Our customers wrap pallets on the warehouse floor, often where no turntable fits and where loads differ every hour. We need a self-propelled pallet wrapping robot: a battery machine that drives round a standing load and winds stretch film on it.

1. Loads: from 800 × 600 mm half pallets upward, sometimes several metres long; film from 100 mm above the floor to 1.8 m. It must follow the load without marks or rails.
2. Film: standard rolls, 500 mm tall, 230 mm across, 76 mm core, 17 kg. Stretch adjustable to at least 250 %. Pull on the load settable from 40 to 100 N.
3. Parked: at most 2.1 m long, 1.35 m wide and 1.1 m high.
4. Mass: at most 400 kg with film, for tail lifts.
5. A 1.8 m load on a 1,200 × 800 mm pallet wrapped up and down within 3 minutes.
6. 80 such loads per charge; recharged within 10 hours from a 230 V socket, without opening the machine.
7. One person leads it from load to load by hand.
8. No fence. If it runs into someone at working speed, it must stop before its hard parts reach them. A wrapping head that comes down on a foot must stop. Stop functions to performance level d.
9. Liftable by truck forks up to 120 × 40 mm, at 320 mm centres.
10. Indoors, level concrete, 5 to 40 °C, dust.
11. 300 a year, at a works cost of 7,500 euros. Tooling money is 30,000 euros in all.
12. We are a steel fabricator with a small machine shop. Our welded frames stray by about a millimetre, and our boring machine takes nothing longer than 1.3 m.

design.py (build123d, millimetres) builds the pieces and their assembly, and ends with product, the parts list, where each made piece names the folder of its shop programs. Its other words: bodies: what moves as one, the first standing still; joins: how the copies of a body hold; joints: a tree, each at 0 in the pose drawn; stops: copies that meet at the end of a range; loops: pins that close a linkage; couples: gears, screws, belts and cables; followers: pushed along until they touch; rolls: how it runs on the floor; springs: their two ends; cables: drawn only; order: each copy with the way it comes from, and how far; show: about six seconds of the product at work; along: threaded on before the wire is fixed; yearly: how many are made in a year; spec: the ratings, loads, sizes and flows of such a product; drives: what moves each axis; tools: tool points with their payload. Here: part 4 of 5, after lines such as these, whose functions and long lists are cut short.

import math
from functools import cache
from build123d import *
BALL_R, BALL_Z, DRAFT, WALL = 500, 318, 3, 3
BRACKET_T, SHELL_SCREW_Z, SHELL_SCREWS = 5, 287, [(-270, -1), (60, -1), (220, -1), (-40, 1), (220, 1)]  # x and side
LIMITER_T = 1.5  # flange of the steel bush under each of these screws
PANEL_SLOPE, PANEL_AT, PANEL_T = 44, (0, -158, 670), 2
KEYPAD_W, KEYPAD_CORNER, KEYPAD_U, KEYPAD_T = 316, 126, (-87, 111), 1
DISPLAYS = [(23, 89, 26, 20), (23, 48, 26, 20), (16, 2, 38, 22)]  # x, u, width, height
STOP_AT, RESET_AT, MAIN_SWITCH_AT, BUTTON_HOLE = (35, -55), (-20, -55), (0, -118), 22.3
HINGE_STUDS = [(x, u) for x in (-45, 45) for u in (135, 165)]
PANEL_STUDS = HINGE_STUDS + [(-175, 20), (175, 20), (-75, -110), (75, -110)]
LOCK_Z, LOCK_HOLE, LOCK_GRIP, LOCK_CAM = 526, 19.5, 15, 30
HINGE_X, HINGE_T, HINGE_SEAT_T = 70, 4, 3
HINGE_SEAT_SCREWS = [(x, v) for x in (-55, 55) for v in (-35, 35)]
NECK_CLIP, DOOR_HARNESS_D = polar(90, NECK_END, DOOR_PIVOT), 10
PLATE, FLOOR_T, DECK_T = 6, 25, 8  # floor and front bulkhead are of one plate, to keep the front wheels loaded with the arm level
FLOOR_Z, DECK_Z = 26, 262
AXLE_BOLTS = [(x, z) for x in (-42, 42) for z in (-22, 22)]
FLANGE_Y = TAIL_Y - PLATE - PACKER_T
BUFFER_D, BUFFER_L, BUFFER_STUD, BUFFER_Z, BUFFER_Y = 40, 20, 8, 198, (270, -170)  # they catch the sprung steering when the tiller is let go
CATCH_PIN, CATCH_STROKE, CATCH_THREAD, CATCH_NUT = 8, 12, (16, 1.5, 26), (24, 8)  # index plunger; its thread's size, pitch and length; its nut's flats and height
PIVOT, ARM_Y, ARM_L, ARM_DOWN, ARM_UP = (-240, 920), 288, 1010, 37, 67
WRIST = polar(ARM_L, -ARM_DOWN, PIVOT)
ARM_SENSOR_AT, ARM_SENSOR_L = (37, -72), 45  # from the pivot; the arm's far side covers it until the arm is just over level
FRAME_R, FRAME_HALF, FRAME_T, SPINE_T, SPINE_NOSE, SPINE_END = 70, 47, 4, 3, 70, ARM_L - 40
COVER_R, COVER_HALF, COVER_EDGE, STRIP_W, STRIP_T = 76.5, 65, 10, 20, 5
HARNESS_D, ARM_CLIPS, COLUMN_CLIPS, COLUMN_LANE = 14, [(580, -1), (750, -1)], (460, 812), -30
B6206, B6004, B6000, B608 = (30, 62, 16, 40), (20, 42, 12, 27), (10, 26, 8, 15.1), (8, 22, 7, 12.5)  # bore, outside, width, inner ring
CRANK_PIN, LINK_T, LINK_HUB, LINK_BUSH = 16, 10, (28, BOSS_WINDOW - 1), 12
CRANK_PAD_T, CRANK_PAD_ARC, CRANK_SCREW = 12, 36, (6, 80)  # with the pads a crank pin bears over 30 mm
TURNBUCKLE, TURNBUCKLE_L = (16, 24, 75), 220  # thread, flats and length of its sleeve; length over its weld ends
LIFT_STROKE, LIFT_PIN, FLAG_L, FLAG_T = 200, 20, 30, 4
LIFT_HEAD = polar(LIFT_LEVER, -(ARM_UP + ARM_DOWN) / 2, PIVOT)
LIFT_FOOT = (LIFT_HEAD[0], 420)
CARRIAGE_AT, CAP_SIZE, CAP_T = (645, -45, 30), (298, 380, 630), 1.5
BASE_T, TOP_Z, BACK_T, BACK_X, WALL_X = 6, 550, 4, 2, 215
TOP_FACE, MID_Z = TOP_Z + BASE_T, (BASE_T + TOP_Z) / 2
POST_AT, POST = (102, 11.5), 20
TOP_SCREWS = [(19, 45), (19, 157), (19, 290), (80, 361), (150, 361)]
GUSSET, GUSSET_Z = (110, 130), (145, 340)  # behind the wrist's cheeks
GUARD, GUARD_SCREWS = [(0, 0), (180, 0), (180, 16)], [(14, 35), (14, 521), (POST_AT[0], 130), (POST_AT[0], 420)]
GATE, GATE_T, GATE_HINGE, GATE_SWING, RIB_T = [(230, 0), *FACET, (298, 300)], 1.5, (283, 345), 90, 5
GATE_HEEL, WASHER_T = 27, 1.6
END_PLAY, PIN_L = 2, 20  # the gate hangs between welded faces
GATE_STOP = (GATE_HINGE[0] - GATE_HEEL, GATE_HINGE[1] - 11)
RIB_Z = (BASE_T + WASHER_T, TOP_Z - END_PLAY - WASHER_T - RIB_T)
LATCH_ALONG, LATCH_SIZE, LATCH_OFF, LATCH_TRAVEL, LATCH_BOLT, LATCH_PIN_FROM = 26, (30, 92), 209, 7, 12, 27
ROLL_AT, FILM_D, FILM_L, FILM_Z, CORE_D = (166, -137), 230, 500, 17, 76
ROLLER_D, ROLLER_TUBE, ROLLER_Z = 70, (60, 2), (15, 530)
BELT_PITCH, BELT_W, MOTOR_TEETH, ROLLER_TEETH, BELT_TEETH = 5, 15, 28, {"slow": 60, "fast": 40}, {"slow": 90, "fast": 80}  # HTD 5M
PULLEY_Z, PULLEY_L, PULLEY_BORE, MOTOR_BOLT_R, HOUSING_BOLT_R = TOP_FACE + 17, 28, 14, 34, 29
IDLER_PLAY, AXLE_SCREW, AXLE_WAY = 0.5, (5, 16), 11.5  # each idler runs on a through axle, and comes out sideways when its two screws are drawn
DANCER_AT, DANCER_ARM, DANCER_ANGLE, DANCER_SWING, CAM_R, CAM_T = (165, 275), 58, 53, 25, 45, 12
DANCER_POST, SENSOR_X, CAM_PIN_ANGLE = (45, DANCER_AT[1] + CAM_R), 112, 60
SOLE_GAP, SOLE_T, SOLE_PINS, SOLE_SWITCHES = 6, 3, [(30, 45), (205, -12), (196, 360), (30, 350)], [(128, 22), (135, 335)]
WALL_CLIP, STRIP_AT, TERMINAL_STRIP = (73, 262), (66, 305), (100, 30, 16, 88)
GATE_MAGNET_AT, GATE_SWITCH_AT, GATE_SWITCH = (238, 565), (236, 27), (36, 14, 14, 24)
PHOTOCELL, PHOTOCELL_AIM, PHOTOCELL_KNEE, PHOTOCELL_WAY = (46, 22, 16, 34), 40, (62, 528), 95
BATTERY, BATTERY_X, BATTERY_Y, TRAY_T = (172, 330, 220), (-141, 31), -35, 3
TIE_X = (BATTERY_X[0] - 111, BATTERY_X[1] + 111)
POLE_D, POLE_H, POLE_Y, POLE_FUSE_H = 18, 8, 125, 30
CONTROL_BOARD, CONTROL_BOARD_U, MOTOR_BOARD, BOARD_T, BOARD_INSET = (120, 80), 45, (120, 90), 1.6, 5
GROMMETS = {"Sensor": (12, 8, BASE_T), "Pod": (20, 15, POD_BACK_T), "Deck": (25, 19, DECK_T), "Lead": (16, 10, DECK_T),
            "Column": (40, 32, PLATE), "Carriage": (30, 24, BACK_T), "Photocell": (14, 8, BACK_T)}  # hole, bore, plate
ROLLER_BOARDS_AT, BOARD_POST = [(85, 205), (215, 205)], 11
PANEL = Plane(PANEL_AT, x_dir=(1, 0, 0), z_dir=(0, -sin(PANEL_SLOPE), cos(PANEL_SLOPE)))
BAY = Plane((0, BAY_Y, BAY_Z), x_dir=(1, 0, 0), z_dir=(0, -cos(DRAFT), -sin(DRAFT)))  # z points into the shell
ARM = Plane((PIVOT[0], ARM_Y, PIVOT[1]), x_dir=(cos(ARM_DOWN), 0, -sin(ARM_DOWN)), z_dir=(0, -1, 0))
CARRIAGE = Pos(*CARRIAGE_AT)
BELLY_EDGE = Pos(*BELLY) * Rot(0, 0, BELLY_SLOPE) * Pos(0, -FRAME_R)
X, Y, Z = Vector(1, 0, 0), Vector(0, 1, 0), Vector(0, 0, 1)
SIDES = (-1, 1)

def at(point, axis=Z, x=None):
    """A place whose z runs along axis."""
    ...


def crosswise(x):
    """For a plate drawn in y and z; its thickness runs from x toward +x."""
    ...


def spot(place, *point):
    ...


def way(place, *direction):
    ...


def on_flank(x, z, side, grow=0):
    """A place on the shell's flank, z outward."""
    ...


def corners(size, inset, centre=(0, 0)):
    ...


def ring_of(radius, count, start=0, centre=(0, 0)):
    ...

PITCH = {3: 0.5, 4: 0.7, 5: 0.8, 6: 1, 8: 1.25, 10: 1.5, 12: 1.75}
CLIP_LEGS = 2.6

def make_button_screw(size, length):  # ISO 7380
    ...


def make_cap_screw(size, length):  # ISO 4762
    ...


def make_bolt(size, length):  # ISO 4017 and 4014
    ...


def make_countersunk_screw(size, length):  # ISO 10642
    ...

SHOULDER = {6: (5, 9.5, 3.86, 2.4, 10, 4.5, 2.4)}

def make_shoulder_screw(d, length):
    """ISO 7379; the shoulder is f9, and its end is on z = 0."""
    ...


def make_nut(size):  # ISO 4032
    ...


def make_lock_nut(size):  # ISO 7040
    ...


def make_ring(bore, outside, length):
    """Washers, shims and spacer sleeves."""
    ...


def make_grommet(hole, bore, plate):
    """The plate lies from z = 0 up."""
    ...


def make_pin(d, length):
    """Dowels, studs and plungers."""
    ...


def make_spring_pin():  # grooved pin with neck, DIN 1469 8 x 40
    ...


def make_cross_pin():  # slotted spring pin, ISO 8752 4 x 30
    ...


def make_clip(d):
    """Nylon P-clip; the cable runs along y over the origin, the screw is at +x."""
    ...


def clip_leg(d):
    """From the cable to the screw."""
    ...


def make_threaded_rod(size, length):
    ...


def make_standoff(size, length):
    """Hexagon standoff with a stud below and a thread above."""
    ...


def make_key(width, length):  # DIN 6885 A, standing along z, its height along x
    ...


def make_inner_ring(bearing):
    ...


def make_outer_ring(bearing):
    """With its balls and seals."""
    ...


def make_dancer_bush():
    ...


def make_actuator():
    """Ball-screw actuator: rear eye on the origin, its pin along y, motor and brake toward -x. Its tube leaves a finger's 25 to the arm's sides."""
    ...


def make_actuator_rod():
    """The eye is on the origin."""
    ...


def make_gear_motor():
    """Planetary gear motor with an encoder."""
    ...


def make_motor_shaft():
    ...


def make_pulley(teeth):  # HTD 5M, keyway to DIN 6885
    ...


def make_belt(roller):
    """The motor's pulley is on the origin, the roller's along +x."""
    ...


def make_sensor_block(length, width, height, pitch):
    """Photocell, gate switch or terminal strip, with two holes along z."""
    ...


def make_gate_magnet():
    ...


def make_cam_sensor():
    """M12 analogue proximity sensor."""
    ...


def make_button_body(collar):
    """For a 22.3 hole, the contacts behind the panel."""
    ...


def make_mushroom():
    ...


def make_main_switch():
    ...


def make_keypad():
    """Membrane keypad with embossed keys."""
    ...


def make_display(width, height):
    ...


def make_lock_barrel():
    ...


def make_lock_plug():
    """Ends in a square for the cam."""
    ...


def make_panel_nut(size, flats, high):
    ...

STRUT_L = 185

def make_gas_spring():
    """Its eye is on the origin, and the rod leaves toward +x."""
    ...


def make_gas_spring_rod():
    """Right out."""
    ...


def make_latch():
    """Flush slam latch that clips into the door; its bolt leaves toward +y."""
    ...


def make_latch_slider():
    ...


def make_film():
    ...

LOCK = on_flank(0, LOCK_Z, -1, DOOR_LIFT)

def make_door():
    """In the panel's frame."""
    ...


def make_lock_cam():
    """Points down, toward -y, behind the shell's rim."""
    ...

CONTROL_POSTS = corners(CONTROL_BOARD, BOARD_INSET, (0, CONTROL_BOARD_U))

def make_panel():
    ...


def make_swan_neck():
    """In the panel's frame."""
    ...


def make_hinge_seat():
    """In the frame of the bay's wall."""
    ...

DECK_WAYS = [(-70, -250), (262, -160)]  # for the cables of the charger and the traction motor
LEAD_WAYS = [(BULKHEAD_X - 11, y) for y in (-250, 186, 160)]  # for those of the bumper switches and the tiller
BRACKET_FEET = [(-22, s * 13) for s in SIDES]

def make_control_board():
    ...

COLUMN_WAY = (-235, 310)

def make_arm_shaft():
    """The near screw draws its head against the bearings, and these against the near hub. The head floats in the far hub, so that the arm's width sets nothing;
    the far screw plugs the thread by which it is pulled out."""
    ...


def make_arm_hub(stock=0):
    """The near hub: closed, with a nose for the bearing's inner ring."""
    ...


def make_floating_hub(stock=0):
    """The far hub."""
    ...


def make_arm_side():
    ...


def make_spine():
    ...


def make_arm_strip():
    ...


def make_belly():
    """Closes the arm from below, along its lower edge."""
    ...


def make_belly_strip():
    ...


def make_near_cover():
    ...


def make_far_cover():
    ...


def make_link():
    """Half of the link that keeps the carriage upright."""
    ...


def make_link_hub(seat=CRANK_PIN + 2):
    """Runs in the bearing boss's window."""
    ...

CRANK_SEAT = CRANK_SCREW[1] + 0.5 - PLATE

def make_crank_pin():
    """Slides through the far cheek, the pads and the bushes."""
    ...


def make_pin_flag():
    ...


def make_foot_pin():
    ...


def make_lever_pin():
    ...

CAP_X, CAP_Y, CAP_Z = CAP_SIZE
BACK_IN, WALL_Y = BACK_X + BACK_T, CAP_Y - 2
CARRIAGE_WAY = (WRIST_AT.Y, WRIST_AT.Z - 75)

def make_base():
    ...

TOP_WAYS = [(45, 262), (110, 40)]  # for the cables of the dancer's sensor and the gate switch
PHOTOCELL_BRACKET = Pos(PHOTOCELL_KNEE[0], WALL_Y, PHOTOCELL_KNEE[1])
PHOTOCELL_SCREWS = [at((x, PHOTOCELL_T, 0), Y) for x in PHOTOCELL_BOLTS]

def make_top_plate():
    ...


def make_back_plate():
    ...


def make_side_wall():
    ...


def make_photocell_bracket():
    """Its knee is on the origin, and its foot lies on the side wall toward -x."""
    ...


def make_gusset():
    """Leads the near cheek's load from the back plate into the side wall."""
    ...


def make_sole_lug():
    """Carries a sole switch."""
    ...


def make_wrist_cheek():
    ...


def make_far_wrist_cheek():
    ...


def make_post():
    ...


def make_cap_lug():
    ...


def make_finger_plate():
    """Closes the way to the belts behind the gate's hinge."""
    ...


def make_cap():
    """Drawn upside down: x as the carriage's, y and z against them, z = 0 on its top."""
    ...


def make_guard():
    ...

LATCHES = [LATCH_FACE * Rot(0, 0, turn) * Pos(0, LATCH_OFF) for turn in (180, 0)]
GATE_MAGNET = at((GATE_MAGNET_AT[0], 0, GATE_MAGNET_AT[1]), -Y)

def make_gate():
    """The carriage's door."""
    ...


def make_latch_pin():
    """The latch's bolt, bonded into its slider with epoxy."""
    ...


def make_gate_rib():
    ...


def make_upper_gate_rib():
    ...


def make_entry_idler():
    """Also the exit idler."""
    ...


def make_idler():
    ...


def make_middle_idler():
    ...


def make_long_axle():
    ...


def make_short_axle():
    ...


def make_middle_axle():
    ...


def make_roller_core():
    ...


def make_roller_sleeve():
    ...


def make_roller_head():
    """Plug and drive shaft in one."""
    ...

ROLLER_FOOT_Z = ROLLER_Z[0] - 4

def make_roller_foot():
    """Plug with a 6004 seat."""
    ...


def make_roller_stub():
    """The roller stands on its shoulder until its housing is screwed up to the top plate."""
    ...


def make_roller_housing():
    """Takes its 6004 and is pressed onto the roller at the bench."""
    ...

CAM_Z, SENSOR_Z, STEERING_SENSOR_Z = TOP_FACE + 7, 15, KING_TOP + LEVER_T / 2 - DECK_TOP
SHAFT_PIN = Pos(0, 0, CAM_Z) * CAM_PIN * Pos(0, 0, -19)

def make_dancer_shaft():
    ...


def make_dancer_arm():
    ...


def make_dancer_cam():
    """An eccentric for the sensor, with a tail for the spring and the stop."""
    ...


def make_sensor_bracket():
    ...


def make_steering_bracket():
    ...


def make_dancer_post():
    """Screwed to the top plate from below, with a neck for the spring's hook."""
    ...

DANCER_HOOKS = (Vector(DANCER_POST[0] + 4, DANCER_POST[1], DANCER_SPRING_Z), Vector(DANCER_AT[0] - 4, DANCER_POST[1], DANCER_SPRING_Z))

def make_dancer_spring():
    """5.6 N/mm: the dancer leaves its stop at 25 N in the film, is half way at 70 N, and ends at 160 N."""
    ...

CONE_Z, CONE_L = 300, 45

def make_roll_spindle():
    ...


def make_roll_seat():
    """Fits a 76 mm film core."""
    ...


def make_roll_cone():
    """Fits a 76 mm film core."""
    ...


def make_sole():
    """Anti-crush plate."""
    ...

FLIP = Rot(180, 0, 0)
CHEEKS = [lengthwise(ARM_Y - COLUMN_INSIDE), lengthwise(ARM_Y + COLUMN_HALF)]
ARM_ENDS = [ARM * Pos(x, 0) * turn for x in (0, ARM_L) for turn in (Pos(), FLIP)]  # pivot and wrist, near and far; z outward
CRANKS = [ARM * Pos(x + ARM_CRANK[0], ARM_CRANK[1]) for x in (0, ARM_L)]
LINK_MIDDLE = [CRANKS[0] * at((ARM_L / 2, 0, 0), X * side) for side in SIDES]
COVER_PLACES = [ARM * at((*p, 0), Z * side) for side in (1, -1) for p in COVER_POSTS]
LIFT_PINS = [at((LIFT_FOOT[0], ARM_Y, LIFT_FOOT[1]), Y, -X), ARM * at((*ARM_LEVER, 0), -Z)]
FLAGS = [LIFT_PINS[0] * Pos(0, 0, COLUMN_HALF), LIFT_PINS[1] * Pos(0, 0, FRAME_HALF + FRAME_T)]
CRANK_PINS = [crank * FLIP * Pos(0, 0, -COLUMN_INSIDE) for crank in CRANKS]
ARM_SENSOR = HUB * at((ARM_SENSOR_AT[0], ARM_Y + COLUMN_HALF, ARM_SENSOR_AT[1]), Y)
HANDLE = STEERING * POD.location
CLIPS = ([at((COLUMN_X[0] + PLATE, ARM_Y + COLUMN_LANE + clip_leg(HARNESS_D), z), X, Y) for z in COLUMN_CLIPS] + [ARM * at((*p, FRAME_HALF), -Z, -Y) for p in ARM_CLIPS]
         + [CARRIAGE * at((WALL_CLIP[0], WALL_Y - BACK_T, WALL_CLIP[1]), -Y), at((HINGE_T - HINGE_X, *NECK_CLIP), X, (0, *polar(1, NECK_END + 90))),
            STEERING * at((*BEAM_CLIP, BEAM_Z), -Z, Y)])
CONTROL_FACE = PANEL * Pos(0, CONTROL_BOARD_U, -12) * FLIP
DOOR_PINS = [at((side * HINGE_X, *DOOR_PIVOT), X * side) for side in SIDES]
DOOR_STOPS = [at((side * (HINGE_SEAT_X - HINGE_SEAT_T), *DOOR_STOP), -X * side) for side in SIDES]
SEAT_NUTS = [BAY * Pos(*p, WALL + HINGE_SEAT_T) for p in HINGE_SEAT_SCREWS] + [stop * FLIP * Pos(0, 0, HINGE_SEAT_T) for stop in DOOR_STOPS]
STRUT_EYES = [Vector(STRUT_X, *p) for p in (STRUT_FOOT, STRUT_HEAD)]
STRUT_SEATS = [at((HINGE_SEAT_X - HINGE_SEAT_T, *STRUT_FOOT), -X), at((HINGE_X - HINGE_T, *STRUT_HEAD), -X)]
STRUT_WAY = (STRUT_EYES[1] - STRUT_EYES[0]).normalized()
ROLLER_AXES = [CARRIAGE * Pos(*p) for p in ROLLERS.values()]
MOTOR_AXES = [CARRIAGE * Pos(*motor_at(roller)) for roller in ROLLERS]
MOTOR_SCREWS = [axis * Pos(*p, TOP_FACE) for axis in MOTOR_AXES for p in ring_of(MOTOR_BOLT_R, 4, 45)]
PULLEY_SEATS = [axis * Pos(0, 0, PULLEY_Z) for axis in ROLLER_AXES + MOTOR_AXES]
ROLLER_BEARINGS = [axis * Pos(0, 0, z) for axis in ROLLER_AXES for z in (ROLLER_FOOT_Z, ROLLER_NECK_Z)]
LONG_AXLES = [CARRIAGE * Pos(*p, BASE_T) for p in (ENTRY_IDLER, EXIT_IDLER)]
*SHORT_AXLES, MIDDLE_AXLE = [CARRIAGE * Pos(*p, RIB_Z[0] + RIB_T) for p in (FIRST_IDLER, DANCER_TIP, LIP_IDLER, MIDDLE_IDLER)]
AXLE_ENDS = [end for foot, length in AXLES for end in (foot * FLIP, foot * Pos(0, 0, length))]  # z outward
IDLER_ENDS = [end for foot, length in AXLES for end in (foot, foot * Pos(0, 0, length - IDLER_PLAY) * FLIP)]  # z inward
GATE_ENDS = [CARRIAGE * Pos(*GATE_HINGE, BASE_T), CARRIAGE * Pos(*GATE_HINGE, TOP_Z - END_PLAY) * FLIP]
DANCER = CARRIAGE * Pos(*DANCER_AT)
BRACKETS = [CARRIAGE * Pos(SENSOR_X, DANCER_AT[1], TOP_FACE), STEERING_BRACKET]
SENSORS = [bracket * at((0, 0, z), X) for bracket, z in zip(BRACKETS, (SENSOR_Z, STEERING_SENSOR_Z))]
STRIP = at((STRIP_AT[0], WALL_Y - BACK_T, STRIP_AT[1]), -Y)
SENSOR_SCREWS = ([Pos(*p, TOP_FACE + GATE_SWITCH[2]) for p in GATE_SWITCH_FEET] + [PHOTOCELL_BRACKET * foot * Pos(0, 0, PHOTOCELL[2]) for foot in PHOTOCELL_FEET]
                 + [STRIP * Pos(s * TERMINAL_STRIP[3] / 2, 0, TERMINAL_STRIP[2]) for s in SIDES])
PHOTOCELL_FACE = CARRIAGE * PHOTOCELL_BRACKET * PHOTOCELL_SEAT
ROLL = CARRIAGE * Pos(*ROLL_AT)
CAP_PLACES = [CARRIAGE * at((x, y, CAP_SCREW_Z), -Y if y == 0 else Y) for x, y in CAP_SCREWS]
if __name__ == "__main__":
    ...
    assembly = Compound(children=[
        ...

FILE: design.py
        *[on_flank(x, SHELL_SCREW_Z, side) * Pos(0, 0, LIMITER_T) * make_button_screw(5, 10) for x, side in SHELL_SCREWS],  # Shell screw
        BAY * make_hinge_seat(),  # Hinge seat-1
        *[BAY * at((*p, 0), -Z) * make_ring(6.4, 18, 1.6) for p in HINGE_SEAT_SCREWS],  # Seat washer
        *[BAY * at((*p, -1.6), -Z) * make_button_screw(6, 16) for p in HINGE_SEAT_SCREWS],  # Seat screw
        *[place * make_cap_screw(6, 12) for place in DOOR_STOPS],  # Door stop
        *[place * make_lock_nut(6) for place in SEAT_NUTS],  # Seat nut
        PANEL * make_door(),  # Door-1
        PANEL * make_panel(),  # Panel-1
        PANEL * make_swan_neck(),  # Swan neck-1
        *[PANEL * Pos(*p) * FLIP * make_pin(5, 16) for p in PANEL_STUDS],  # Panel stud
        *[PANEL * Pos(*p, -PANEL_T - WALL - (HINGE_T if p in HINGE_STUDS else 0)) * FLIP * make_lock_nut(5) for p in PANEL_STUDS],  # Panel nut
        *[pin * Pos(0, 0, 1.6 + HINGE_SEAT_T) * make_bolt(8, 20) for pin in DOOR_PINS],  # Door bolt
        *[pin * make_ring(8.4, 16, 1.6) for pin in DOOR_PINS],  # Door washer
        *[pin * FLIP * Pos(0, 0, HINGE_T) * make_lock_nut(8) for pin in DOOR_PINS],  # Door nut
        at(STRUT_EYES[1], X, -STRUT_WAY) * make_gas_spring(),  # Gas spring-1
        at(STRUT_EYES[0], X, -STRUT_WAY) * Pos(-STRUT_L, 0) * make_gas_spring_rod(),  # Gas spring rod-1
        STRUT_SEATS[0] * make_shoulder_screw(6, 20),  # Strut foot screw-1
        STRUT_SEATS[0] * make_ring(6.2, 10, 10),  # Strut foot spacer-1
        STRUT_SEATS[1] * make_shoulder_screw(6, 12),  # Strut head screw-1
        STRUT_SEATS[1] * make_ring(6.2, 10, 5),  # Strut head spacer-1
        *[seat * FLIP * Pos(0, 0, t) * make_nut(5) for seat, t in zip(STRUT_SEATS, (HINGE_SEAT_T, HINGE_T))],  # Strut nut
        LOCK * make_lock_barrel(),  # Lock-1
        LOCK * make_lock_plug(),  # Lock plug-1
        LOCK * Pos(0, 0, -LOCK_GRIP - 2) * make_lock_cam(),  # Lock cam-1
        LOCK * Pos(0, 0, -LOCK_GRIP - 2) * FLIP * make_ring(4.3, 9, 0.8),  # Lock washer-1
        LOCK * Pos(0, 0, -LOCK_GRIP - 2.8) * FLIP * make_button_screw(4, 8),  # Lock screw-1
        LOCK * Pos(0, 0, -WALL - 0.03) * FLIP * make_panel_nut(19, 22, 3),  # Lock nut-1
        PANEL * make_keypad(),  # Keypad-1
        *[PANEL * Pos(x, u) * make_display(w, h) for x, u, w, h in DISPLAYS[:2]],  # Display
        PANEL * Pos(*DISPLAYS[2][:2]) * make_display(*DISPLAYS[2][2:]),  # Wide display-1
        PANEL * Pos(*STOP_AT, KEYPAD_T) * make_button_body(10),  # Stop switch-1
        PANEL * Pos(*STOP_AT, KEYPAD_T + 10) * make_mushroom(),  # Mushroom-1
        PANEL * Pos(*MAIN_SWITCH_AT) * make_main_switch(),  # Main switch-1
        *[PANEL * Pos(*p) * FLIP * make_ring(3, 4.2, 12) for p in CONTROL_POSTS],  # Clinch post
        CONTROL_FACE * make_control_board(),  # Control board-1
        *[CONTROL_FACE * Pos(*p, BOARD_T) * make_cap_screw(3, 6) for p in corners(CONTROL_BOARD, BOARD_INSET)],  # Control screw

        Pos(LIFT_FOOT[0], ARM_Y, LIFT_FOOT[1]) * make_actuator(),  # Actuator-1
        Pos(LIFT_HEAD[0], ARM_Y, LIFT_HEAD[1]) * make_actuator_rod(),  # Actuator rod-1
        LIFT_PINS[0] * make_foot_pin(),  # Foot pin-1
        LIFT_PINS[1] * make_lever_pin(),  # Lever pin-1
        *[flag * make_pin_flag() for flag in FLAGS],  # Pin flag
        *[flag * Pos(FLAG_L, 0, FLAG_T) * make_button_screw(4, 8) for flag in FLAGS],  # Flag screw
        *[ARM * Pos(0, 0, z) * make_arm_side() for z in (FRAME_HALF, -FRAME_HALF - FRAME_T)],  # Arm side
        *[end * make_arm_hub() for end in ARM_ENDS[::2]],  # Arm hub
        *[end * make_floating_hub() for end in ARM_ENDS[1::2]],  # Floating hub
        ARM * make_spine(),  # Spine-1
        ARM * BELLY_EDGE * Rot(-90, 0, 0) * make_belly(),  # Belly-1
        ARM * make_arm_strip(),  # Arm strip-1
        ARM * BELLY_EDGE * Rot(90, 0, 0) * make_belly_strip(),  # Belly strip-1
        *[end * make_arm_shaft() for end in ARM_ENDS[::2]],  # Arm shaft
        *[place * Pos(0, 0, FRAME_HALF + FRAME_T) * make_standoff(4, COVER_HALF - WALL - FRAME_HALF - FRAME_T) for place in COVER_PLACES],  # Cover post
        ARM * make_near_cover(),  # Near cover-1
        ARM * make_far_cover(),  # Far cover-1
        *[place * Pos(0, 0, COVER_HALF) * make_ring(4.1, 10, 1) for place in COVER_PLACES],  # Cover washer
        *[place * Pos(0, 0, COVER_HALF + 1) * make_button_screw(4, 10) for place in COVER_PLACES],  # Cover screw
        *[crank * Rot(0, 0, turn) * make_link() for crank, turn in zip(CRANKS, (0, 180))],  # Link
        LINK_MIDDLE[0] * Pos(0, 0, -TURNBUCKLE[2] / 2) * make_panel_nut(*TURNBUCKLE),  # Turnbuckle-1
        *[half * Pos(0, 0, TURNBUCKLE_L / 2) * make_threaded_rod(TURNBUCKLE[0], TURNBUCKLE_L / 2 - 12) for half in LINK_MIDDLE],  # Turnbuckle end
        *[half * Pos(0, 0, TURNBUCKLE[2] / 2) * make_panel_nut(*TURNBUCKLE[:2], 8) for half in LINK_MIDDLE],  # Turnbuckle nut
        *[crank * Pos(0, 0, -LINK_HUB[1] / 2) * make_link_hub() for crank in CRANKS],  # Link hub
        *[crank * turn * Pos(0, 0, LINK_HUB[1] / 2 - LINK_BUSH) * make_ring(CRANK_PIN + 0.06, CRANK_PIN + 2, LINK_BUSH) for crank in CRANKS for turn in (Pos(), FLIP)],  # Link bush
        *[place * make_crank_pin() for place in CRANK_PINS],  # Crank pin
        *[place * Pos(0, 0, CRANK_SEAT) * make_cap_screw(*CRANK_SCREW) for place in CRANK_PINS],  # Crank screw

        CARRIAGE * make_base(),  # Base-1
        CARRIAGE * make_back_plate(),  # Back plate-1
        CARRIAGE * make_side_wall(),  # Side wall-1
        *[CARRIAGE * Pos(BACK_IN, WALL_Y - BACK_T, z) * make_gusset() for z in GUSSET_Z],  # Gusset
        *[CARRIAGE * crosswise(x + 8) * Pos(y, 0) * make_sole_lug() for x, y in SOLE_SWITCHES],  # Sole lug
        Pos(WRIST[0], 0, WRIST[1]) * CHEEKS[0] * make_wrist_cheek(),  # Wrist cheek-1
        Pos(WRIST[0], 0, WRIST[1]) * CHEEKS[1] * make_far_wrist_cheek(),  # Far wrist cheek-1
        CARRIAGE * Pos(*POST_AT, BASE_T) * make_post(),  # Post-1
        CARRIAGE * Pos(0, 0, TOP_Z) * make_top_plate(),  # Top plate-1
        *[CARRIAGE * Pos(*p, TOP_FACE) * make_button_screw(4, 10) for p in TOP_SCREWS],  # Frame screw
        *[CARRIAGE * place * make_button_screw(6, 16) for place in (Pos(*POST_AT) * FLIP, Pos(*POST_AT, TOP_FACE), Pos(*DANCER_POST, TOP_Z) * FLIP)],  # Post screw
        *[place * at((0, 0, -CAP_T - 7), Y, X) * make_cap_lug() for place in CAP_PLACES],  # Cap lug
        CARRIAGE * crosswise(CAP_X - 8) * make_finger_plate(),  # Finger plate-1
        CARRIAGE * Pos(0, 0, CAP_Z) * FLIP * make_cap(),  # Cap-1
        *[place * make_button_screw(5, 10) for place in CAP_PLACES],  # Cap screw
        CARRIAGE * make_guard(),  # Guard-1
        *[CARRIAGE * at((x, 0, z), -Y) * make_button_screw(4, 8) for x, z in GUARD_SCREWS],  # Guard screw
        CARRIAGE * make_gate(),  # Gate-1
        CARRIAGE * Pos(0, 0, RIB_Z[0]) * make_gate_rib(),  # Gate rib-1
        CARRIAGE * Pos(0, 0, RIB_Z[1]) * make_upper_gate_rib(),  # Upper gate rib-1
        *[CARRIAGE * place * make_pin(8, PIN_L) for p in (GATE_HINGE, GATE_STOP) for place in (Pos(*p), Pos(*p, TOP_FACE) * FLIP)],  # Gate pin
        *[end * make_ring(8.4, 16, WASHER_T) for end in GATE_ENDS],  # Gate washer
        *[CARRIAGE * place * make_latch() for place in LATCHES],  # Latch
        *[CARRIAGE * place * make_latch_slider() for place in LATCHES],  # Latch slider
        *[CARRIAGE * at(spot(place, 0, LATCH_PIN_FROM, -LATCH_BOLT), way(place, 0, 1, 0)) * make_latch_pin() for place in LATCHES],  # Latch pin
        CARRIAGE * GATE_MAGNET * at((0, 0, -GATE_T), -Z) * make_gate_magnet(),  # Gate magnet-1
        CARRIAGE * GATE_MAGNET * make_button_screw(4, 10),  # Magnet screw-1
        CARRIAGE * Pos(*GATE_SWITCH_AT, TOP_FACE) * make_sensor_block(*GATE_SWITCH),  # Gate switch-1
        CARRIAGE * PHOTOCELL_BRACKET * make_photocell_bracket(),  # Photocell bracket-1
        *[CARRIAGE * PHOTOCELL_BRACKET * place * make_button_screw(4, 8) for place in PHOTOCELL_SCREWS],  # Photocell screw
        PHOTOCELL_FACE * make_sensor_block(*PHOTOCELL),  # Photocell-1
        CARRIAGE * STRIP * make_sensor_block(*TERMINAL_STRIP),  # Terminal strip-1
        *[CARRIAGE * place * make_cap_screw(4, 20) for place in SENSOR_SCREWS],  # Sensor screw
        LONG_AXLES[0] * Pos(0, 0, WASHER_T) * make_entry_idler(),  # Entry idler-1
        LONG_AXLES[1] * Pos(0, 0, WASHER_T) * make_entry_idler(),  # Exit idler-1
        *[foot * Pos(0, 0, WASHER_T) * make_idler() for foot in SHORT_AXLES],  # Idler
        *[end * Pos(0, 0, WASHER_T) * make_outer_ring(B608) for end in IDLER_ENDS[:-2]],  # Idler bearing
        *[end * Pos(0, 0, WASHER_T) * make_inner_ring(B608) for end in IDLER_ENDS[:-2]],  # Idler inner ring
        *[end * make_ring(8.1, 12, WASHER_T) for end in IDLER_ENDS[:-2]],  # Idler shim
        *[foot * make_long_axle() for foot in LONG_AXLES],  # Long axle
        *[foot * make_short_axle() for foot in SHORT_AXLES],  # Short axle
        MIDDLE_AXLE * Pos(0, 0, WASHER_T) * make_middle_idler(),  # Middle idler-1
        *[end * Pos(0, 0, WASHER_T) * make_outer_ring(B6000) for end in IDLER_ENDS[-2:]],  # Middle bearing
        *[end * Pos(0, 0, WASHER_T) * make_inner_ring(B6000) for end in IDLER_ENDS[-2:]],  # Middle inner ring
        *[end * make_ring(10.1, 14, WASHER_T) for end in IDLER_ENDS[-2:]],  # Middle shim
        MIDDLE_AXLE * make_middle_axle(),  # Middle axle-1
        *[end * Pos(0, 0, BASE_T) * make_button_screw(*AXLE_SCREW) for end in AXLE_ENDS[:4]],  # Long axle screw
        *[end * Pos(0, 0, RIB_T) * make_countersunk_screw(*AXLE_SCREW) for end in AXLE_ENDS[4:]],  # Idler screw
        *[axis * make_roller_stub() for axis in ROLLER_AXES],  # Roller stub
        *[axis * Pos(0, 0, ROLLER_FOOT_Z) * make_roller_foot() for axis in ROLLER_AXES],  # Roller foot
        *[axis * Pos(0, 0, ROLLER_Z[0]) * make_roller_core() for axis in ROLLER_AXES],  # Roller core
        *[axis * Pos(0, 0, ROLLER_Z[0]) * make_roller_sleeve() for axis in ROLLER_AXES],  # Roller sleeve
        *[axis * make_roller_head() for axis in ROLLER_AXES],  # Roller head
        *[place * make_outer_ring(B6004) for place in ROLLER_BEARINGS],  # Roller bearing
        *[place * make_inner_ring(B6004) for place in ROLLER_BEARINGS],  # Roller inner ring
        *[axis * Pos(0, 0, TOP_Z) * make_roller_housing() for axis in ROLLER_AXES],  # Roller housing
        *[axis * Pos(*p, TOP_FACE) * make_button_screw(5, 16) for axis in ROLLER_AXES for p in ring_of(HOUSING_BOLT_R, 3)],  # Housing screw
        *[axis * Pos(0, 0, TOP_Z) * make_gear_motor() for axis in MOTOR_AXES],  # Gear motor
        *[axis * Pos(0, 0, TOP_Z) * make_motor_shaft() for axis in MOTOR_AXES],  # Motor shaft
        *[place * make_ring(5.3, 10, 1) for place in MOTOR_SCREWS],  # Motor washer
        *[place * Pos(0, 0, 1) * make_bolt(5, 16) for place in MOTOR_SCREWS],  # Motor screw
        PULLEY_SEATS[0] * make_pulley(ROLLER_TEETH["slow"]),  # Slow pulley-1
        PULLEY_SEATS[1] * make_pulley(ROLLER_TEETH["fast"]),  # Fast pulley-1
        *[seat * make_pulley(MOTOR_TEETH) for seat in PULLEY_SEATS[2:]],  # Motor pulley
        *[seat * Pos(PULLEY_BORE / 2 - 3, 0, 11) * make_key(5, 16) for seat in PULLEY_SEATS],  # Pulley key
        *[seat * Pos(0, 0, PULLEY_L) * make_ring(5.3, 20, 1.5) for seat in PULLEY_SEATS],  # Pulley washer
        *[seat * Pos(0, 0, PULLEY_L + 1.5) * make_button_screw(5, 10) for seat in PULLEY_SEATS],  # Pulley screw

        PULLEY_SEATS[2] * Pos(0, 0, 18) * make_belt("slow"),  # Slow belt-1
        PULLEY_SEATS[3] * Pos(0, 0, 18) * make_belt("fast"),  # Fast belt-1
        *[DANCER * place * make_dancer_bush() for place in (Pos(0, 0, BASE_T), Pos(0, 0, TOP_Z) * FLIP)],  # Dancer bush
        DANCER * make_dancer_shaft(),  # Dancer shaft-1
        *[DANCER * Rot(0, 0, DANCER_ANGLE) * place * make_dancer_arm() for place in (Pos(0, 0, RIB_Z[0]), Pos(0, 0, RIB_Z[1] + RIB_T) * FLIP)],  # Dancer arm
        DANCER * Pos(0, 0, CAM_Z) * make_dancer_cam(),  # Dancer cam-1
        DANCER * SHAFT_PIN * Pos(0, 0, 9.5) * make_cross_pin(),  # Cam pin-1
        DANCER * Pos(0, CAM_R, TOP_Z) * make_spring_pin(),  # Spring pin-1
        CARRIAGE * Pos(*DANCER_POST, TOP_FACE) * make_dancer_post(),  # Dancer post-1
        CARRIAGE * at(DANCER_HOOKS[0], X) * make_dancer_spring(),  # Dancer spring-1
        BRACKETS[0] * make_sensor_bracket(),  # Sensor bracket-1
        BRACKETS[1] * make_steering_bracket(),  # Steering bracket-1
        *[bracket * Pos(*p, 2) * make_button_screw(5, 8) for bracket in BRACKETS for p in BRACKET_FEET],  # Bracket screw
        SENSORS[0] * make_cam_sensor(),  # Dancer sensor-1
        SENSORS[1] * make_cam_sensor(),  # Steering sensor-1
        *[sensor * Pos(0, 0, -t) * FLIP * make_panel_nut(12, 17, 4) for sensor, t in zip(SENSORS + [ARM_SENSOR], (2, 2, PLATE))],  # Sensor nut
        ROLL * make_roll_spindle(),  # Roll spindle-1
        ROLL * FLIP * make_countersunk_screw(8, 20),  # Spindle screw-1
        ROLL * Pos(0, 0, BASE_T) * make_ring(26, 60, 4),  # Friction washer-1
        ROLL * Pos(0, 0, BASE_T + 4) * make_roll_seat(),  # Roll seat-1
        ROLL * Pos(0, 0, CONE_Z) * make_roll_cone(),  # Roll cone-1
        ROLL * Pos(0, 0, FILM_Z) * make_ring(CORE_D, CORE_D + 16, FILM_L),  # Film core-1
        ROLL * Pos(0, 0, FILM_Z) * make_film(),  # Film-1
        CARRIAGE * Pos(0, 0, -SOLE_GAP - SOLE_T) * make_sole(),  # Sole-1
        *[CARRIAGE * Pos(*p, -SOLE_GAP - SOLE_T) * make_pin(6, 25) for p in SOLE_PINS],  # Sole stud
        *[CARRIAGE * Pos(*p, -SOLE_GAP) * make_ring(6.2, 10, SOLE_GAP + BASE_T) for p in SOLE_PINS],  # Sole spacer
        *[CARRIAGE * Pos(*p, BASE_T) * make_ring(6.4, 18, WASHER_T) for p in SOLE_PINS],  # Sole washer
        *[CARRIAGE * Pos(*p, BASE_T + WASHER_T) * make_lock_nut(6) for p in SOLE_PINS],  # Sole nut

        *[Pos(*p, DECK_Z) * make_grommet(*GROMMETS["Deck"]) for p in DECK_WAYS],  # Deck grommet
        *[Pos(*p, DECK_Z) * make_grommet(*GROMMETS["Lead"]) for p in LEAD_WAYS],  # Lead grommet
        CHEEKS[0] * Pos(*COLUMN_WAY) * make_grommet(*GROMMETS["Column"]),  # Column grommet-1
        CARRIAGE * at((PHOTOCELL_WAY, WALL_Y, PHOTOCELL_KNEE[1]), -Y) * make_grommet(*GROMMETS["Photocell"]),  # Photocell grommet-1
        HANDLE * make_grommet(*GROMMETS["Pod"]),  # Pod grommet-1
        CARRIAGE * crosswise(BACK_X) * Pos(*CARRIAGE_WAY) * make_grommet(*GROMMETS["Carriage"]),  # Carriage grommet-1
        *[CARRIAGE * Pos(*p, TOP_Z) * make_grommet(*GROMMETS["Sensor"]) for p in TOP_WAYS],  # Sensor grommet
        *[place * Pos(-clip_leg(HARNESS_D), 0) * make_clip(HARNESS_D) for place in CLIPS[:-2]],  # Harness clip
        CLIPS[-2] * Pos(-clip_leg(DOOR_HARNESS_D), 0) * make_clip(DOOR_HARNESS_D),  # Door clip-1
        CLIPS[-1] * Pos(-clip_leg(5), 0) * make_clip(5),  # Tiller clip-1
        *[place * Pos(0, 0, CLIP_LEGS) * make_ring(4.3, 9, 0.8) for place in CLIPS],  # Clip washer
        *[place * Pos(0, 0, CLIP_LEGS + 0.8) * make_button_screw(4, 8) for place in CLIPS],  # Clip screw
    ])

# ======================================================================================================= product
def named(text):
    """'Hoop 1-3, Shoe 2, Cap' stands for Hoop-1, Hoop-2, Hoop-3, Shoe-2 and Cap-1; 'Pin 1/3' for Pin-1 and Pin-3."""
    found = []
    for item in text.split(", "):
        name, _, numbers = item.rpartition(" ") if item[-1].isdigit() else (item, "", "1")
        for run in numbers.split("/"):
            first, _, last = run.partition("-")
            found += [f"{name}-{k}" for k in range(int(first), int(last or first) + 1)]
    return found


def xyz(vector):
    return [round(value, 4) for value in Vector(vector)]


def made(names, material, finish, **more):
    return {name: {"folder": name.lower().replace(" ", "_"), "material": material, "finish": finish, **more} for name in names.split(", ")}


def standard(names, article, **more):
    return {name: {"bought": article, **more} for name in names.split(", ")}


def locked(names, article, lock="thread lock", **more):
    return standard(names, f"{article} with {lock}", **more)


def unit(article, **parts):
    """The parts of a bought unit, each as (material, finish, grams, threads...)."""
    return {name.replace("_", " "): {"bought": article, "material": material, "finish": finish, "grams": grams, **({"threads": threads} if threads else {})}
            for name, (material, finish, grams, *threads) in parts.items()}


def thread(size, place, start, end, male=False, pitch=None):
    """Along the z of place."""
    return {"male": male, "d": size, "pitch": pitch or PITCH[size], "from": xyz(spot(place, 0, 0, start)), "to": xyz(spot(place, 0, 0, end))}


def shoulder_screw(names, d, length):
    size, run, _, free = SHOULDER[d][:4]
    return locked(names, f"shoulder screw {d} x {length}, M{size}, ISO 7379, 12.9", material="alloy steel 12.9", finish="blackened steel",
                  threads=[thread(size, HERE, -free, -run, True)])


def join(kind, pairs):
    """'A, B + C' joins each of A and B to C; with as many on both sides, one to one."""
    found = []
    for pair in pairs:
        left, right = [named(side) for side in pair.split(" + ")]
        found += [[a, b, kind] for a, b in zip(left, right * len(left) if len(right) == 1 else right)]
    return found


def hinge(name, on, place, turn=None, **more):
    """Turns the body of that name about the z of place."""
    return {"name": name, "type": "hinge", "on": on, "moves": name, "at": xyz(place.position), "axis": xyz(way(place, 0, 0, 1)),
            **({"range": list(turn)} if turn else {}), **more}


def slide(name, on, place, travel, **more):
    return {**hinge(name, on, place, travel, **more), "type": "slide"}


def pin(between, place):
    return {"between": between, "at": xyz(place.position), "axis": xyz(way(place, 0, 0, 1))}


def put(names, side=None, travel=None, path=None, **more):
    step = {"put": [names] if names[0] == "@" else named(names), **more}
    if side is not None:
        step |= {"from": xyz(way(side, 0, 0, 1) if isinstance(side, Location) else side), "travel": travel}
    return step | ({"path": [xyz(move) for move in path]} if path else {})


def group(name, *steps):
    return {"group": name, "steps": list(steps)}


HERE = Pos()
STEEL, STRONG, BAR = "mild steel S235", "structural steel S355", "free-cutting steel 11SMnPb30"
ALUMINIUM, SHEET, ACETAL, PLASTIC = "aluminium 6061-T6", "aluminium 5052-H32", "acetal (POM)", "PA6-GF30"
GREY, BLACK, YELLOW, ZINC, DARK = "#a9abad paint", "#2a2a2c paint", "#ffd900", "zinc steel", "black plastic"
PATCH = "nylon patch"  # where the liquid would crack the plastic
PANEL_THREAD = thread(22, HERE, 0, -16, True, 1)
CAM_SENSOR = ("brass C360", "nickel", 30, thread(12, HERE, 0, -28, True, 1))

pieces = {
    **made("Floor, Near side, Far side, Front bulkhead, Rear bulkhead, Fork pocket, Tail, Shell bracket, Battery tray, Spring post, Column side, Far column side, "
           "Column front, Crank pad, Column hood, Column back, Bearing boss, Kingpin, Fork cheek, Front axle, Tiller lug, Tiller stop, Tiller bush, Stem, Grip, Pod, Pod back, "
           "Feeler root, Feeler crank, Feeler tip, Feeler clamp, Feeler sleeve, Switch lug, Return lug", STEEL, GREY),
    **made("Beam", STRONG, GREY),
    **made("Base", STRONG, BLACK),
    **made("Arm side, Arm hub, Floating hub, Spine, Belly, Link, Link hub, Back plate, Side wall, Gusset, Sole lug, Wrist cheek, Far wrist cheek, Gate, Gate rib, "
           "Upper gate rib, Photocell bracket, Shoe, Shoe hub", STEEL, BLACK),
    **made("Top plate, Cap lug, Finger plate, Cap, Guard, Sole", SHEET, BLACK),
    **made("Post", ALUMINIUM, BLACK),
    **made("Steering head, Spring lever, Lever post, End washer, Hub washer, Bearing sleeve, Battery bar, Rack, Hinge seat, Swan neck, Pin flag, Roller core, Roller head, "
           "Dancer shaft, Dancer arm, Dancer cam, Sensor bracket, Steering bracket, Lock cam, Axle packer, Dancer post, Middle idler, Long axle, Short axle, "
           "Middle axle", STEEL, ZINC),
    **made("Feeler spindle, Arm shaft, Crank pin, Roller stub, Roll spindle, Shoe pivot", "steel C45", ZINC),
    **made("Latch pin", "stainless steel 304", "steel"),
    **made("Foot pin, Lever pin", "alloy steel 42CrMo4", ZINC),
    **made("Entry idler, Idler, Roller foot, Roller housing", ALUMINIUM, "aluminium"),
    **made("Exit idler", ALUMINIUM, "aluminium", folder="entry_idler"),
    **made("Panel", SHEET, f"{YELLOW} paint"),
    **made("Shell, Near cover, Far cover", "ABS", f"{YELLOW} plastic"),
    **made("Door", "ABS", "#a9abad plastic"),
    **made("Pod cap", "PA12", "#a9abad plastic"),
    **made("Hoop", "LDPE", DARK, flexible=True),
    **made("Hoop plug, Roll seat, Roll cone", ACETAL, DARK),
    **made("Arm strip, Belly strip", "rubber EPDM", "black rubber"),
    **made("Roller sleeve", "TPU", "#1f8a8a plastic"),
    **made("Steering spring, Bumper spring, Dancer spring", "spring steel", "steel"),
    **made("Control board, Motor board", "FR4", "green plastic"),
    **made("Deck", STEEL, GREY, threads=[thread(8, Pos(x, BATTERY_Y), DECK_T, 0) for x in TIE_X]),

    **locked("Lock screw, Flag screw, Photocell screw", "ISO7380 M4x8"),
    **locked("Clip screw", "ISO7380 M4x8", PATCH),
    **locked("Guard screw", "ISO7380 M4x8", finish=ZINC),
    **locked("Frame screw", "ISO7380 M4x10"),
    **locked("Beacon screw", "ISO7380 M4x10", PATCH),
    **locked("Magnet screw", "ISO7380 M4x10", PATCH, finish=ZINC),
    **locked("Cover screw", "ISO7380 M4x10", PATCH, finish="blackened steel"),
    **locked("Column screw, Bracket screw", "ISO7380 M5x8"),
    **locked("Case screw", "ISO7380 M5x8", PATCH),
    **locked("Shell screw", "ISO7380 M5x10", PATCH, finish=ZINC),
    **locked("Pulley screw", "ISO7380 M5x10"),
    **locked("Cap screw", "ISO7380 M5x10", finish=ZINC),
    **locked("Housing screw, Long axle screw", "ISO7380 M5x16"),
    **locked("Hoop screw", "ISO7380 M5x30"),
    **locked("Rack screw", "ISO7380 M6x12"),
    **standard("Seat screw", "ISO7380 M6x16"),
    **locked("Post screw", "ISO7380 M6x16"),
    **locked("Axle screw", "ISO7380 M8x20"),
    **locked("End screw", "ISO7380 M10x20", finish=ZINC),
    **locked("Idler screw", "ISO10642 M5x16"),
    **locked("Spindle screw", "ISO10642 M8x20"),
    **locked("Board screw, Control screw", "ISO4762 M3x6"),
    **locked("Sensor screw, Switch screw", "ISO4762 M4x20", PATCH),
    **standard("Door stop", "ISO4762 M6x12"),
    **locked("Crank screw", "ISO4762 M6x80"),
    **locked("Head screw", "ISO4762 M8x20"),
    **locked("Motor screw", "ISO4017 M5x16"),
    **locked("Hub bolt", "ISO4017 M8x20"),
    **standard("Door bolt", "ISO4017 M8x20"),
    **locked("Feeler bolt", "ISO4017 M10x40"),
    **standard("Tiller bolt", "hexagon bolt with plain shank M10 x 90, ISO 4014, 8.8", material="steel 8.8", finish=ZINC,
               threads=[thread(10, HERE, -64, -90, True)]),
    **standard("Cover washer", "rubber washer 4.1 x 10 x 1", material="rubber EPDM", finish="black rubber"),
    **standard("Seat washer, Sole washer", "large washer M6, ISO 7093", material=STEEL, finish=ZINC),
    **locked("Side plug", "ISO4026 M6x6", finish=GREY),
    **locked("Clamp screw", "ISO4026 M8x10"),
    **locked("Horn screw", "ISO4026 M8x12"),
    **standard("Pod screw", "TAPPING 2.9x9.5"),
    **locked("Bumper rod", "ROD M6x100"),
    **standard("Tie rod", "ROD M8x250"),
    **standard("Jam nut", "ISO4032 M8"),
    **standard("Panel stud", "STUD M5x16", finish=f"{YELLOW} paint"),
    **standard("Sole stud", "STUD M6x25"),
    **standard("Clinch post", "STANDOFF M3x12"),
    **standard("Panel nut", "ISO7040 M5"),
    **standard("Bumper nut, Seat nut, Sole nut", "ISO7040 M6"),
    **standard("Tie nut, Door nut", "ISO7040 M8"),
    **standard("Tiller nut", "ISO7040 M10"),
    **locked("Strut nut", "ISO4032 M5"),
    **standard("Lock washer, Clip washer", "ISO7089 M4"),
    **standard("Motor washer", "ISO7089 M5"),
    **standard("Door washer, Gate washer", "NYLON M8"),
    **standard("Tiller washer", "NYLON M10"),
    **unit(f"half-length taper grooved pin 8 x {PIN_L}, ISO 8745", Gate_pin=(BAR, "steel", 8)),
    **unit("slotted spring pin ISO 8752 4 x 30, heavy duty, 11.24 kN", Cam_pin=("spring steel", "steel", 2)),
    **standard("Idler bearing, Idler inner ring", "BEARING 608"),
    **standard("Middle bearing, Middle inner ring", "BEARING 6000"),
    **standard("Roller bearing, Roller inner ring", "BEARING 6004"),
    **shoulder_screw("Strut foot screw", 6, 20),
    **shoulder_screw("Strut head screw, Return screw", 6, 12),
    **unit("ball bearing 6206-2RS", Pivot_bearing=("bearing steel 100Cr6", "steel", 140), Pivot_inner_ring=("bearing steel 100Cr6", "steel", 60)),
    **standard("Harness clip", f"nylon P-clip {HARNESS_D} mm, 10 wide, M4, black", material="PA6", finish=DARK),
    **standard("Door clip", f"nylon P-clip {DOOR_HARNESS_D} mm, 10 wide, M4, black", material="PA6", finish=DARK),
    **standard("Tiller clip", "nylon P-clip 5 mm, 10 wide, M4, black", material="PA6", finish=DARK),
    **unit("flanged compression limiter for M5, 8 x 3, flange 16", Shell_bush=(BAR, ZINC, 3)),
    **unit("insulating boot for an M8 battery terminal", Pole_boot=("rubber EPDM", "black rubber", 9)),
    **unit("large washer 5.3 x 20 x 1.5", Pulley_washer=(STEEL, ZINC, 3)),
    **unit("shim washer 30 x 42 x 2, DIN 988", Kingpin_shim=(STEEL, "steel", 11)),
    **unit("shim washer 25 x 35 x 2, DIN 988", Axle_shim=(STEEL, "steel", 7)),
    **unit("shim washer 8 x 12 x 1.6", Idler_shim=(STEEL, "steel", 1)),
    **unit("shim washer 10 x 14 x 1.6", Middle_shim=(STEEL, "steel", 1)),
    **unit("friction washer 26 x 60 x 4", Friction_washer=("phenolic laminate", "brown plastic", 13)),
    **unit("spacer 6.2 x 10 x 10", Strut_foot_spacer=("PA6", "white plastic", 1)),
    **unit("spacer 6.2 x 10 x 5", Strut_head_spacer=("PA6", "white plastic", 1), Return_spacer=("PA6", "white plastic", 1)),
    **unit("spacer 6.2 x 10 x 12", Sole_spacer=(BAR, ZINC, 5)),
    **unit("hexagon turnbuckle M16, DIN 1479, with right- and left-hand weld ends and lock nuts", Turnbuckle=(STEEL, ZINC, 175, thread(16, HERE, 0, TURNBUCKLE[2], pitch=2)),
           Turnbuckle_end=(STEEL, "steel", 150, thread(16, HERE, -33, 12 - TURNBUCKLE_L / 2, True, 2)), Turnbuckle_nut=(STEEL, ZINC, 19, thread(16, HERE, 0, 8, pitch=2))),
    **unit("parallel key 6 x 6 x 40, DIN 6885", Wheel_key=("steel C45", "steel", 11)),
    **unit("parallel key 5 x 5 x 16, DIN 6885", Pulley_key=("steel C45", "steel", 3)),
    **unit("grooved pin with neck 8 x 40, DIN 1469", Spring_pin=(BAR, ZINC, 15)),
    **unit("wrapped PTFE bush 16 x 18 x 12", Link_bush=("phosphor bronze", "bronze", 5)),
    **unit("flanged polymer bush 12 x 14 x 7.5", Dancer_bush=(ACETAL, DARK, 1)),
    **unit("hexagon standoff M3 x 11", Board_post=("brass C360", "brass", 2, thread(3, HERE, 0, -4, True), thread(3, HERE, BOARD_POST, 1))),
    **unit("hexagon standoff M4 x 11", Cover_post=(BAR, ZINC, 3, thread(4, HERE, 0, -5, True), thread(4, HERE, 11, 1))),
    **unit("rubber buffer 40 x 20, 55 Shore A, M8", Buffer=("rubber NR", "black rubber", 50, thread(BUFFER_STUD, HERE, 0, -10, True))),
    **{f"{name} grommet": {"bought": f"rubber grommet {hole} x {bore}, {plate} mm panel", "material": "rubber EPDM", "finish": "black rubber"}
       for name, (hole, bore, plate) in GROMMETS.items()},
    **unit("nut M22 x 1", Button_nut=(PLASTIC, DARK, 2, thread(22, HERE, 0, 4, pitch=1))),
    **unit("nut M19 x 1", Lock_nut=(STEEL, ZINC, 3, thread(19, HERE, 0, 3, pitch=1))),
    **unit("thin nut M16 x 1.5, ISO 8675", Catch_nut=(STEEL, ZINC, 18, thread(CATCH_THREAD[0], HERE, 0, CATCH_NUT[1], pitch=CATCH_THREAD[1]))),
    **unit("nut M12 x 1", Sensor_nut=("brass C360", "nickel", 4, thread(12, HERE, 0, 4, pitch=1))),
    **unit("differential transaxle, gear motor 24 V 300 W 25:1 with encoder and spring-applied brake 6 N m",
           Transaxle=("aluminium A380", "aluminium", 7500, *[thread(8, at((*p, side * FLANGE_Y), Z * side), 0, -14) for side in SIDES for p in AXLE_BOLTS]),
           Traction_motor=(STEEL, BLACK, 5500), Half_shaft=("steel C45", "steel", 1100, thread(8, HERE, 65, 45))),
    **unit("drive wheel 250 x 70, solid tyre, keyed bore 20", Wheel_disc=("aluminium A380", "#c4c6c8 paint", 1700), Tyre=("rubber NR", "#2e2e30 rubber", 1400)),
    **unit("wheel 200 x 50 with ball bearings, bore 25", Front_wheel=("aluminium A380", "aluminium", 900), Front_tread=("TPU", "#55575a plastic", 380),
           Front_wheel_bearings=("bearing steel 100Cr6", "steel", 300)),
    **unit("foam wheel 400 x 100 with ball bearings, bore 20", Feeler_wheel=("PP", "#a9abad plastic", 600), Feeler_tyre=("foam", "black rubber", 2200),
           Feeler_bearings=("bearing steel 100Cr6", "steel", 220)),
    # It lifts 8 kN at most: 40 W at the rod and, at 60 % through ball screw and gears, under half of what its motor may give without a pause
    **unit(f"linear actuator 24 V 150 W for continuous duty, 10 kN, 5 mm/s, stroke {LIFT_STROKE}, with ball screw 20 x 5, safety nut, spring-applied brake, "
           "end switches, encoder and adjustable eye", Actuator=(ALUMINIUM, "aluminium", 6800), Actuator_rod=("stainless steel 304", "steel", 1300)),
    **unit("planetary gear motor 24 V 350 W, 600 rpm, 5.3 N m at 18 A, with encoder",
           Gear_motor=(STEEL, BLACK, 4400, *[thread(5, Pos(*p), 0, -12) for p in ring_of(MOTOR_BOLT_R, 4, 45)]),
           Motor_shaft=("steel C45", "steel", 110, thread(5, Pos(0, 0, PULLEY_Z - TOP_Z + PULLEY_L - 0.5), 0, -12))),
    **unit("timing pulley HTD 5M, 60 teeth, 15 wide", Slow_pulley=(ALUMINIUM, "aluminium", 380)),
    **unit("timing pulley HTD 5M, 40 teeth, 15 wide", Fast_pulley=(ALUMINIUM, "aluminium", 170)),
    **unit("timing pulley HTD 5M, 28 teeth, 15 wide", Motor_pulley=(ALUMINIUM, "aluminium", 85)),
    **unit("timing belt HTD 450-5M-15", Slow_belt=("rubber CR", "black rubber", 27)),
    **unit("timing belt HTD 400-5M-15", Fast_belt=("rubber CR", "black rubber", 24)),
    **unit("sealed lead gel battery 12 V 100 Ah, two in series for 24 V",
           Battery=("ABS", "#5a5c60 plastic", 32000, *[thread(8, Pos(0, s * POLE_Y, BATTERY[2] + POLE_H), 0, -14) for s in SIDES])),
    **unit("DC motor controller 24 V 70 A with brake output, encoder input, direction and creep inputs and RS-485", Traction_controller=(ALUMINIUM, BLACK, 450)),
    **unit("safety controller 24 V, PL d, with two-channel inputs, monitored reset, contactor feedback, safe speed monitor, eight safe outputs and RS-485",
           Safety_controller=(PLASTIC, f"{YELLOW} plastic", 380)),
    **unit("DC contactor 24 V 125 A with mirror contact", Contactor=(PLASTIC, DARK, 430)),
    **unit("battery terminal fuse 100 A, M8, with insulating cover", Fuse=(PLASTIC, "red plastic", 70, thread(8, Pos(0, 0, POLE_H), 0, -10, True))),
    **unit("fuse and terminal block 24 V 125 A, with a minus bar, four blade fuses (3, 15, 20 and 30 A), signal terminals and cable clamps", Fuse_block=(PLASTIC, DARK, 220)),
    **unit("two-pole battery plug 24 V 120 A with its socket", Battery_plug=("PC", "red plastic", 90)),
    **unit("terminal strip 24 V 32 A, 16 ways", Terminal_strip=("PA6", "white plastic", 70)),
    **unit("sealed panel-mount battery charger 230 V to 24 V 15 A, with its own fused and earthed C14 inlet and a drive interlock", Charger=(ALUMINIUM, "aluminium", 1900)),
    **unit("plunger limit switch, 2 NC with positive opening after 1 mm, 24 V 3 A", Limit_switch=(PLASTIC, DARK, 35), Plunger=("stainless steel 304", "steel", 6)),
    **unit("coded reed switch, two channels, 24 V 0.5 A", Gate_switch=(PLASTIC, "red plastic", 15)),
    **unit("coded magnet", Gate_magnet=(PLASTIC, "red plastic", 10, thread(4, HERE, 0, 10))),
    **unit("diffuse photoelectric sensor 24 V, 2 m", Photocell=("ABS", DARK, 30)),
    **unit("analogue inductive sensor M12, 24 V", Dancer_sensor=CAM_SENSOR, Steering_sensor=CAM_SENSOR),
    **unit("inductive safety switch M12, flush, 4 mm, two channels, 24 V", Arm_sensor=("brass C360", "nickel", 30, thread(12, HERE, 0, -ARM_SENSOR_L, True, 1))),
    **unit("push button 22 mm, 2 NO, 24 V 3 A", Push_button=(PLASTIC, DARK, 22, PANEL_THREAD), Green_button=("PC", "#139a4c plastic", 2),
           Blue_button=("PC", "#1c6fd0 plastic", 2)),
    **unit("emergency stop button 22 mm, 2 NC, 24 V 6 A", Stop_switch=(PLASTIC, f"{YELLOW} plastic", 28, PANEL_THREAD), Mushroom=("PC", "#d8201c plastic", 14)),
    **unit("rotary switch 22 mm, 24 V 6 A", Main_switch=(PLASTIC, "#8a8c8e plastic", 25, PANEL_THREAD)),
    **unit("membrane keypad with LED displays, 5 V", Keypad=("PET", "#3aa5dc plastic", 80), Display=("PC", "#5a1216 plastic", 2),
           Wide_display=("PC", "#5a1216 plastic", 3)),
    **unit("LED beacon 24 V 2 W", Beacon=("PC", DARK, 50, thread(52, HERE, 16, 10, pitch=1.5)),
           Beacon_lens=("PC", "#a01418 plastic", 40, thread(52, HERE, 0, -5, True, 1.5))),
    **unit("cam lock 19 mm", Lock=("zinc", "chrome", 20, thread(19, HERE, 0, 0.2 - LOCK_GRIP, True, 1)),
           Lock_plug=("zinc", "chrome", 14, thread(4, Pos(0, 0, -LOCK_GRIP - 1.8), 0, 9))),
    # The door is lifted by hand, and stays up from 35 degrees on
    **unit("gas spring with eyes 6/15, stroke 60, length 185, 110 N", Gas_spring=(STEEL, BLACK, 53), Gas_spring_rod=("steel C45", "chrome", 27)),
    # 24 N m against the lowered tiller's 16
    **unit("gas spring with eyes 6/15, stroke 60, length 185, 400 N", Tiller_gas_spring=(STEEL, BLACK, 53), Tiller_gas_spring_rod=("steel C45", "chrome", 27)),
    # It holds the tiller folded while the door is open: the gas spring's spare 8 N m put 210 N on its pin
    **unit("index plunger M16 x 1.5 with sprung pin 8, stroke 12, and rest position",
           Tiller_catch=(BAR, ZINC, 45, thread(CATCH_THREAD[0], HERE, 0, CATCH_THREAD[2], True, CATCH_THREAD[1])), Catch_pin=("stainless steel 420", DARK, 35)),
    **unit("flush slam latch with sprung slider for an 8 mm bolt, snap-in", Latch=("PC-ABS", "#151515 plastic", 18), Latch_slider=("PC-ABS", "#151515 plastic", 20)),
    **{name: {**part, "prop": True} for name, part in unit("roll of stretch film 500 x 230", Film=("LDPE", "#ececf0 plastic", 16000),
            Film_core=("card", "#b08d62 paint", 1000)).items()},
}
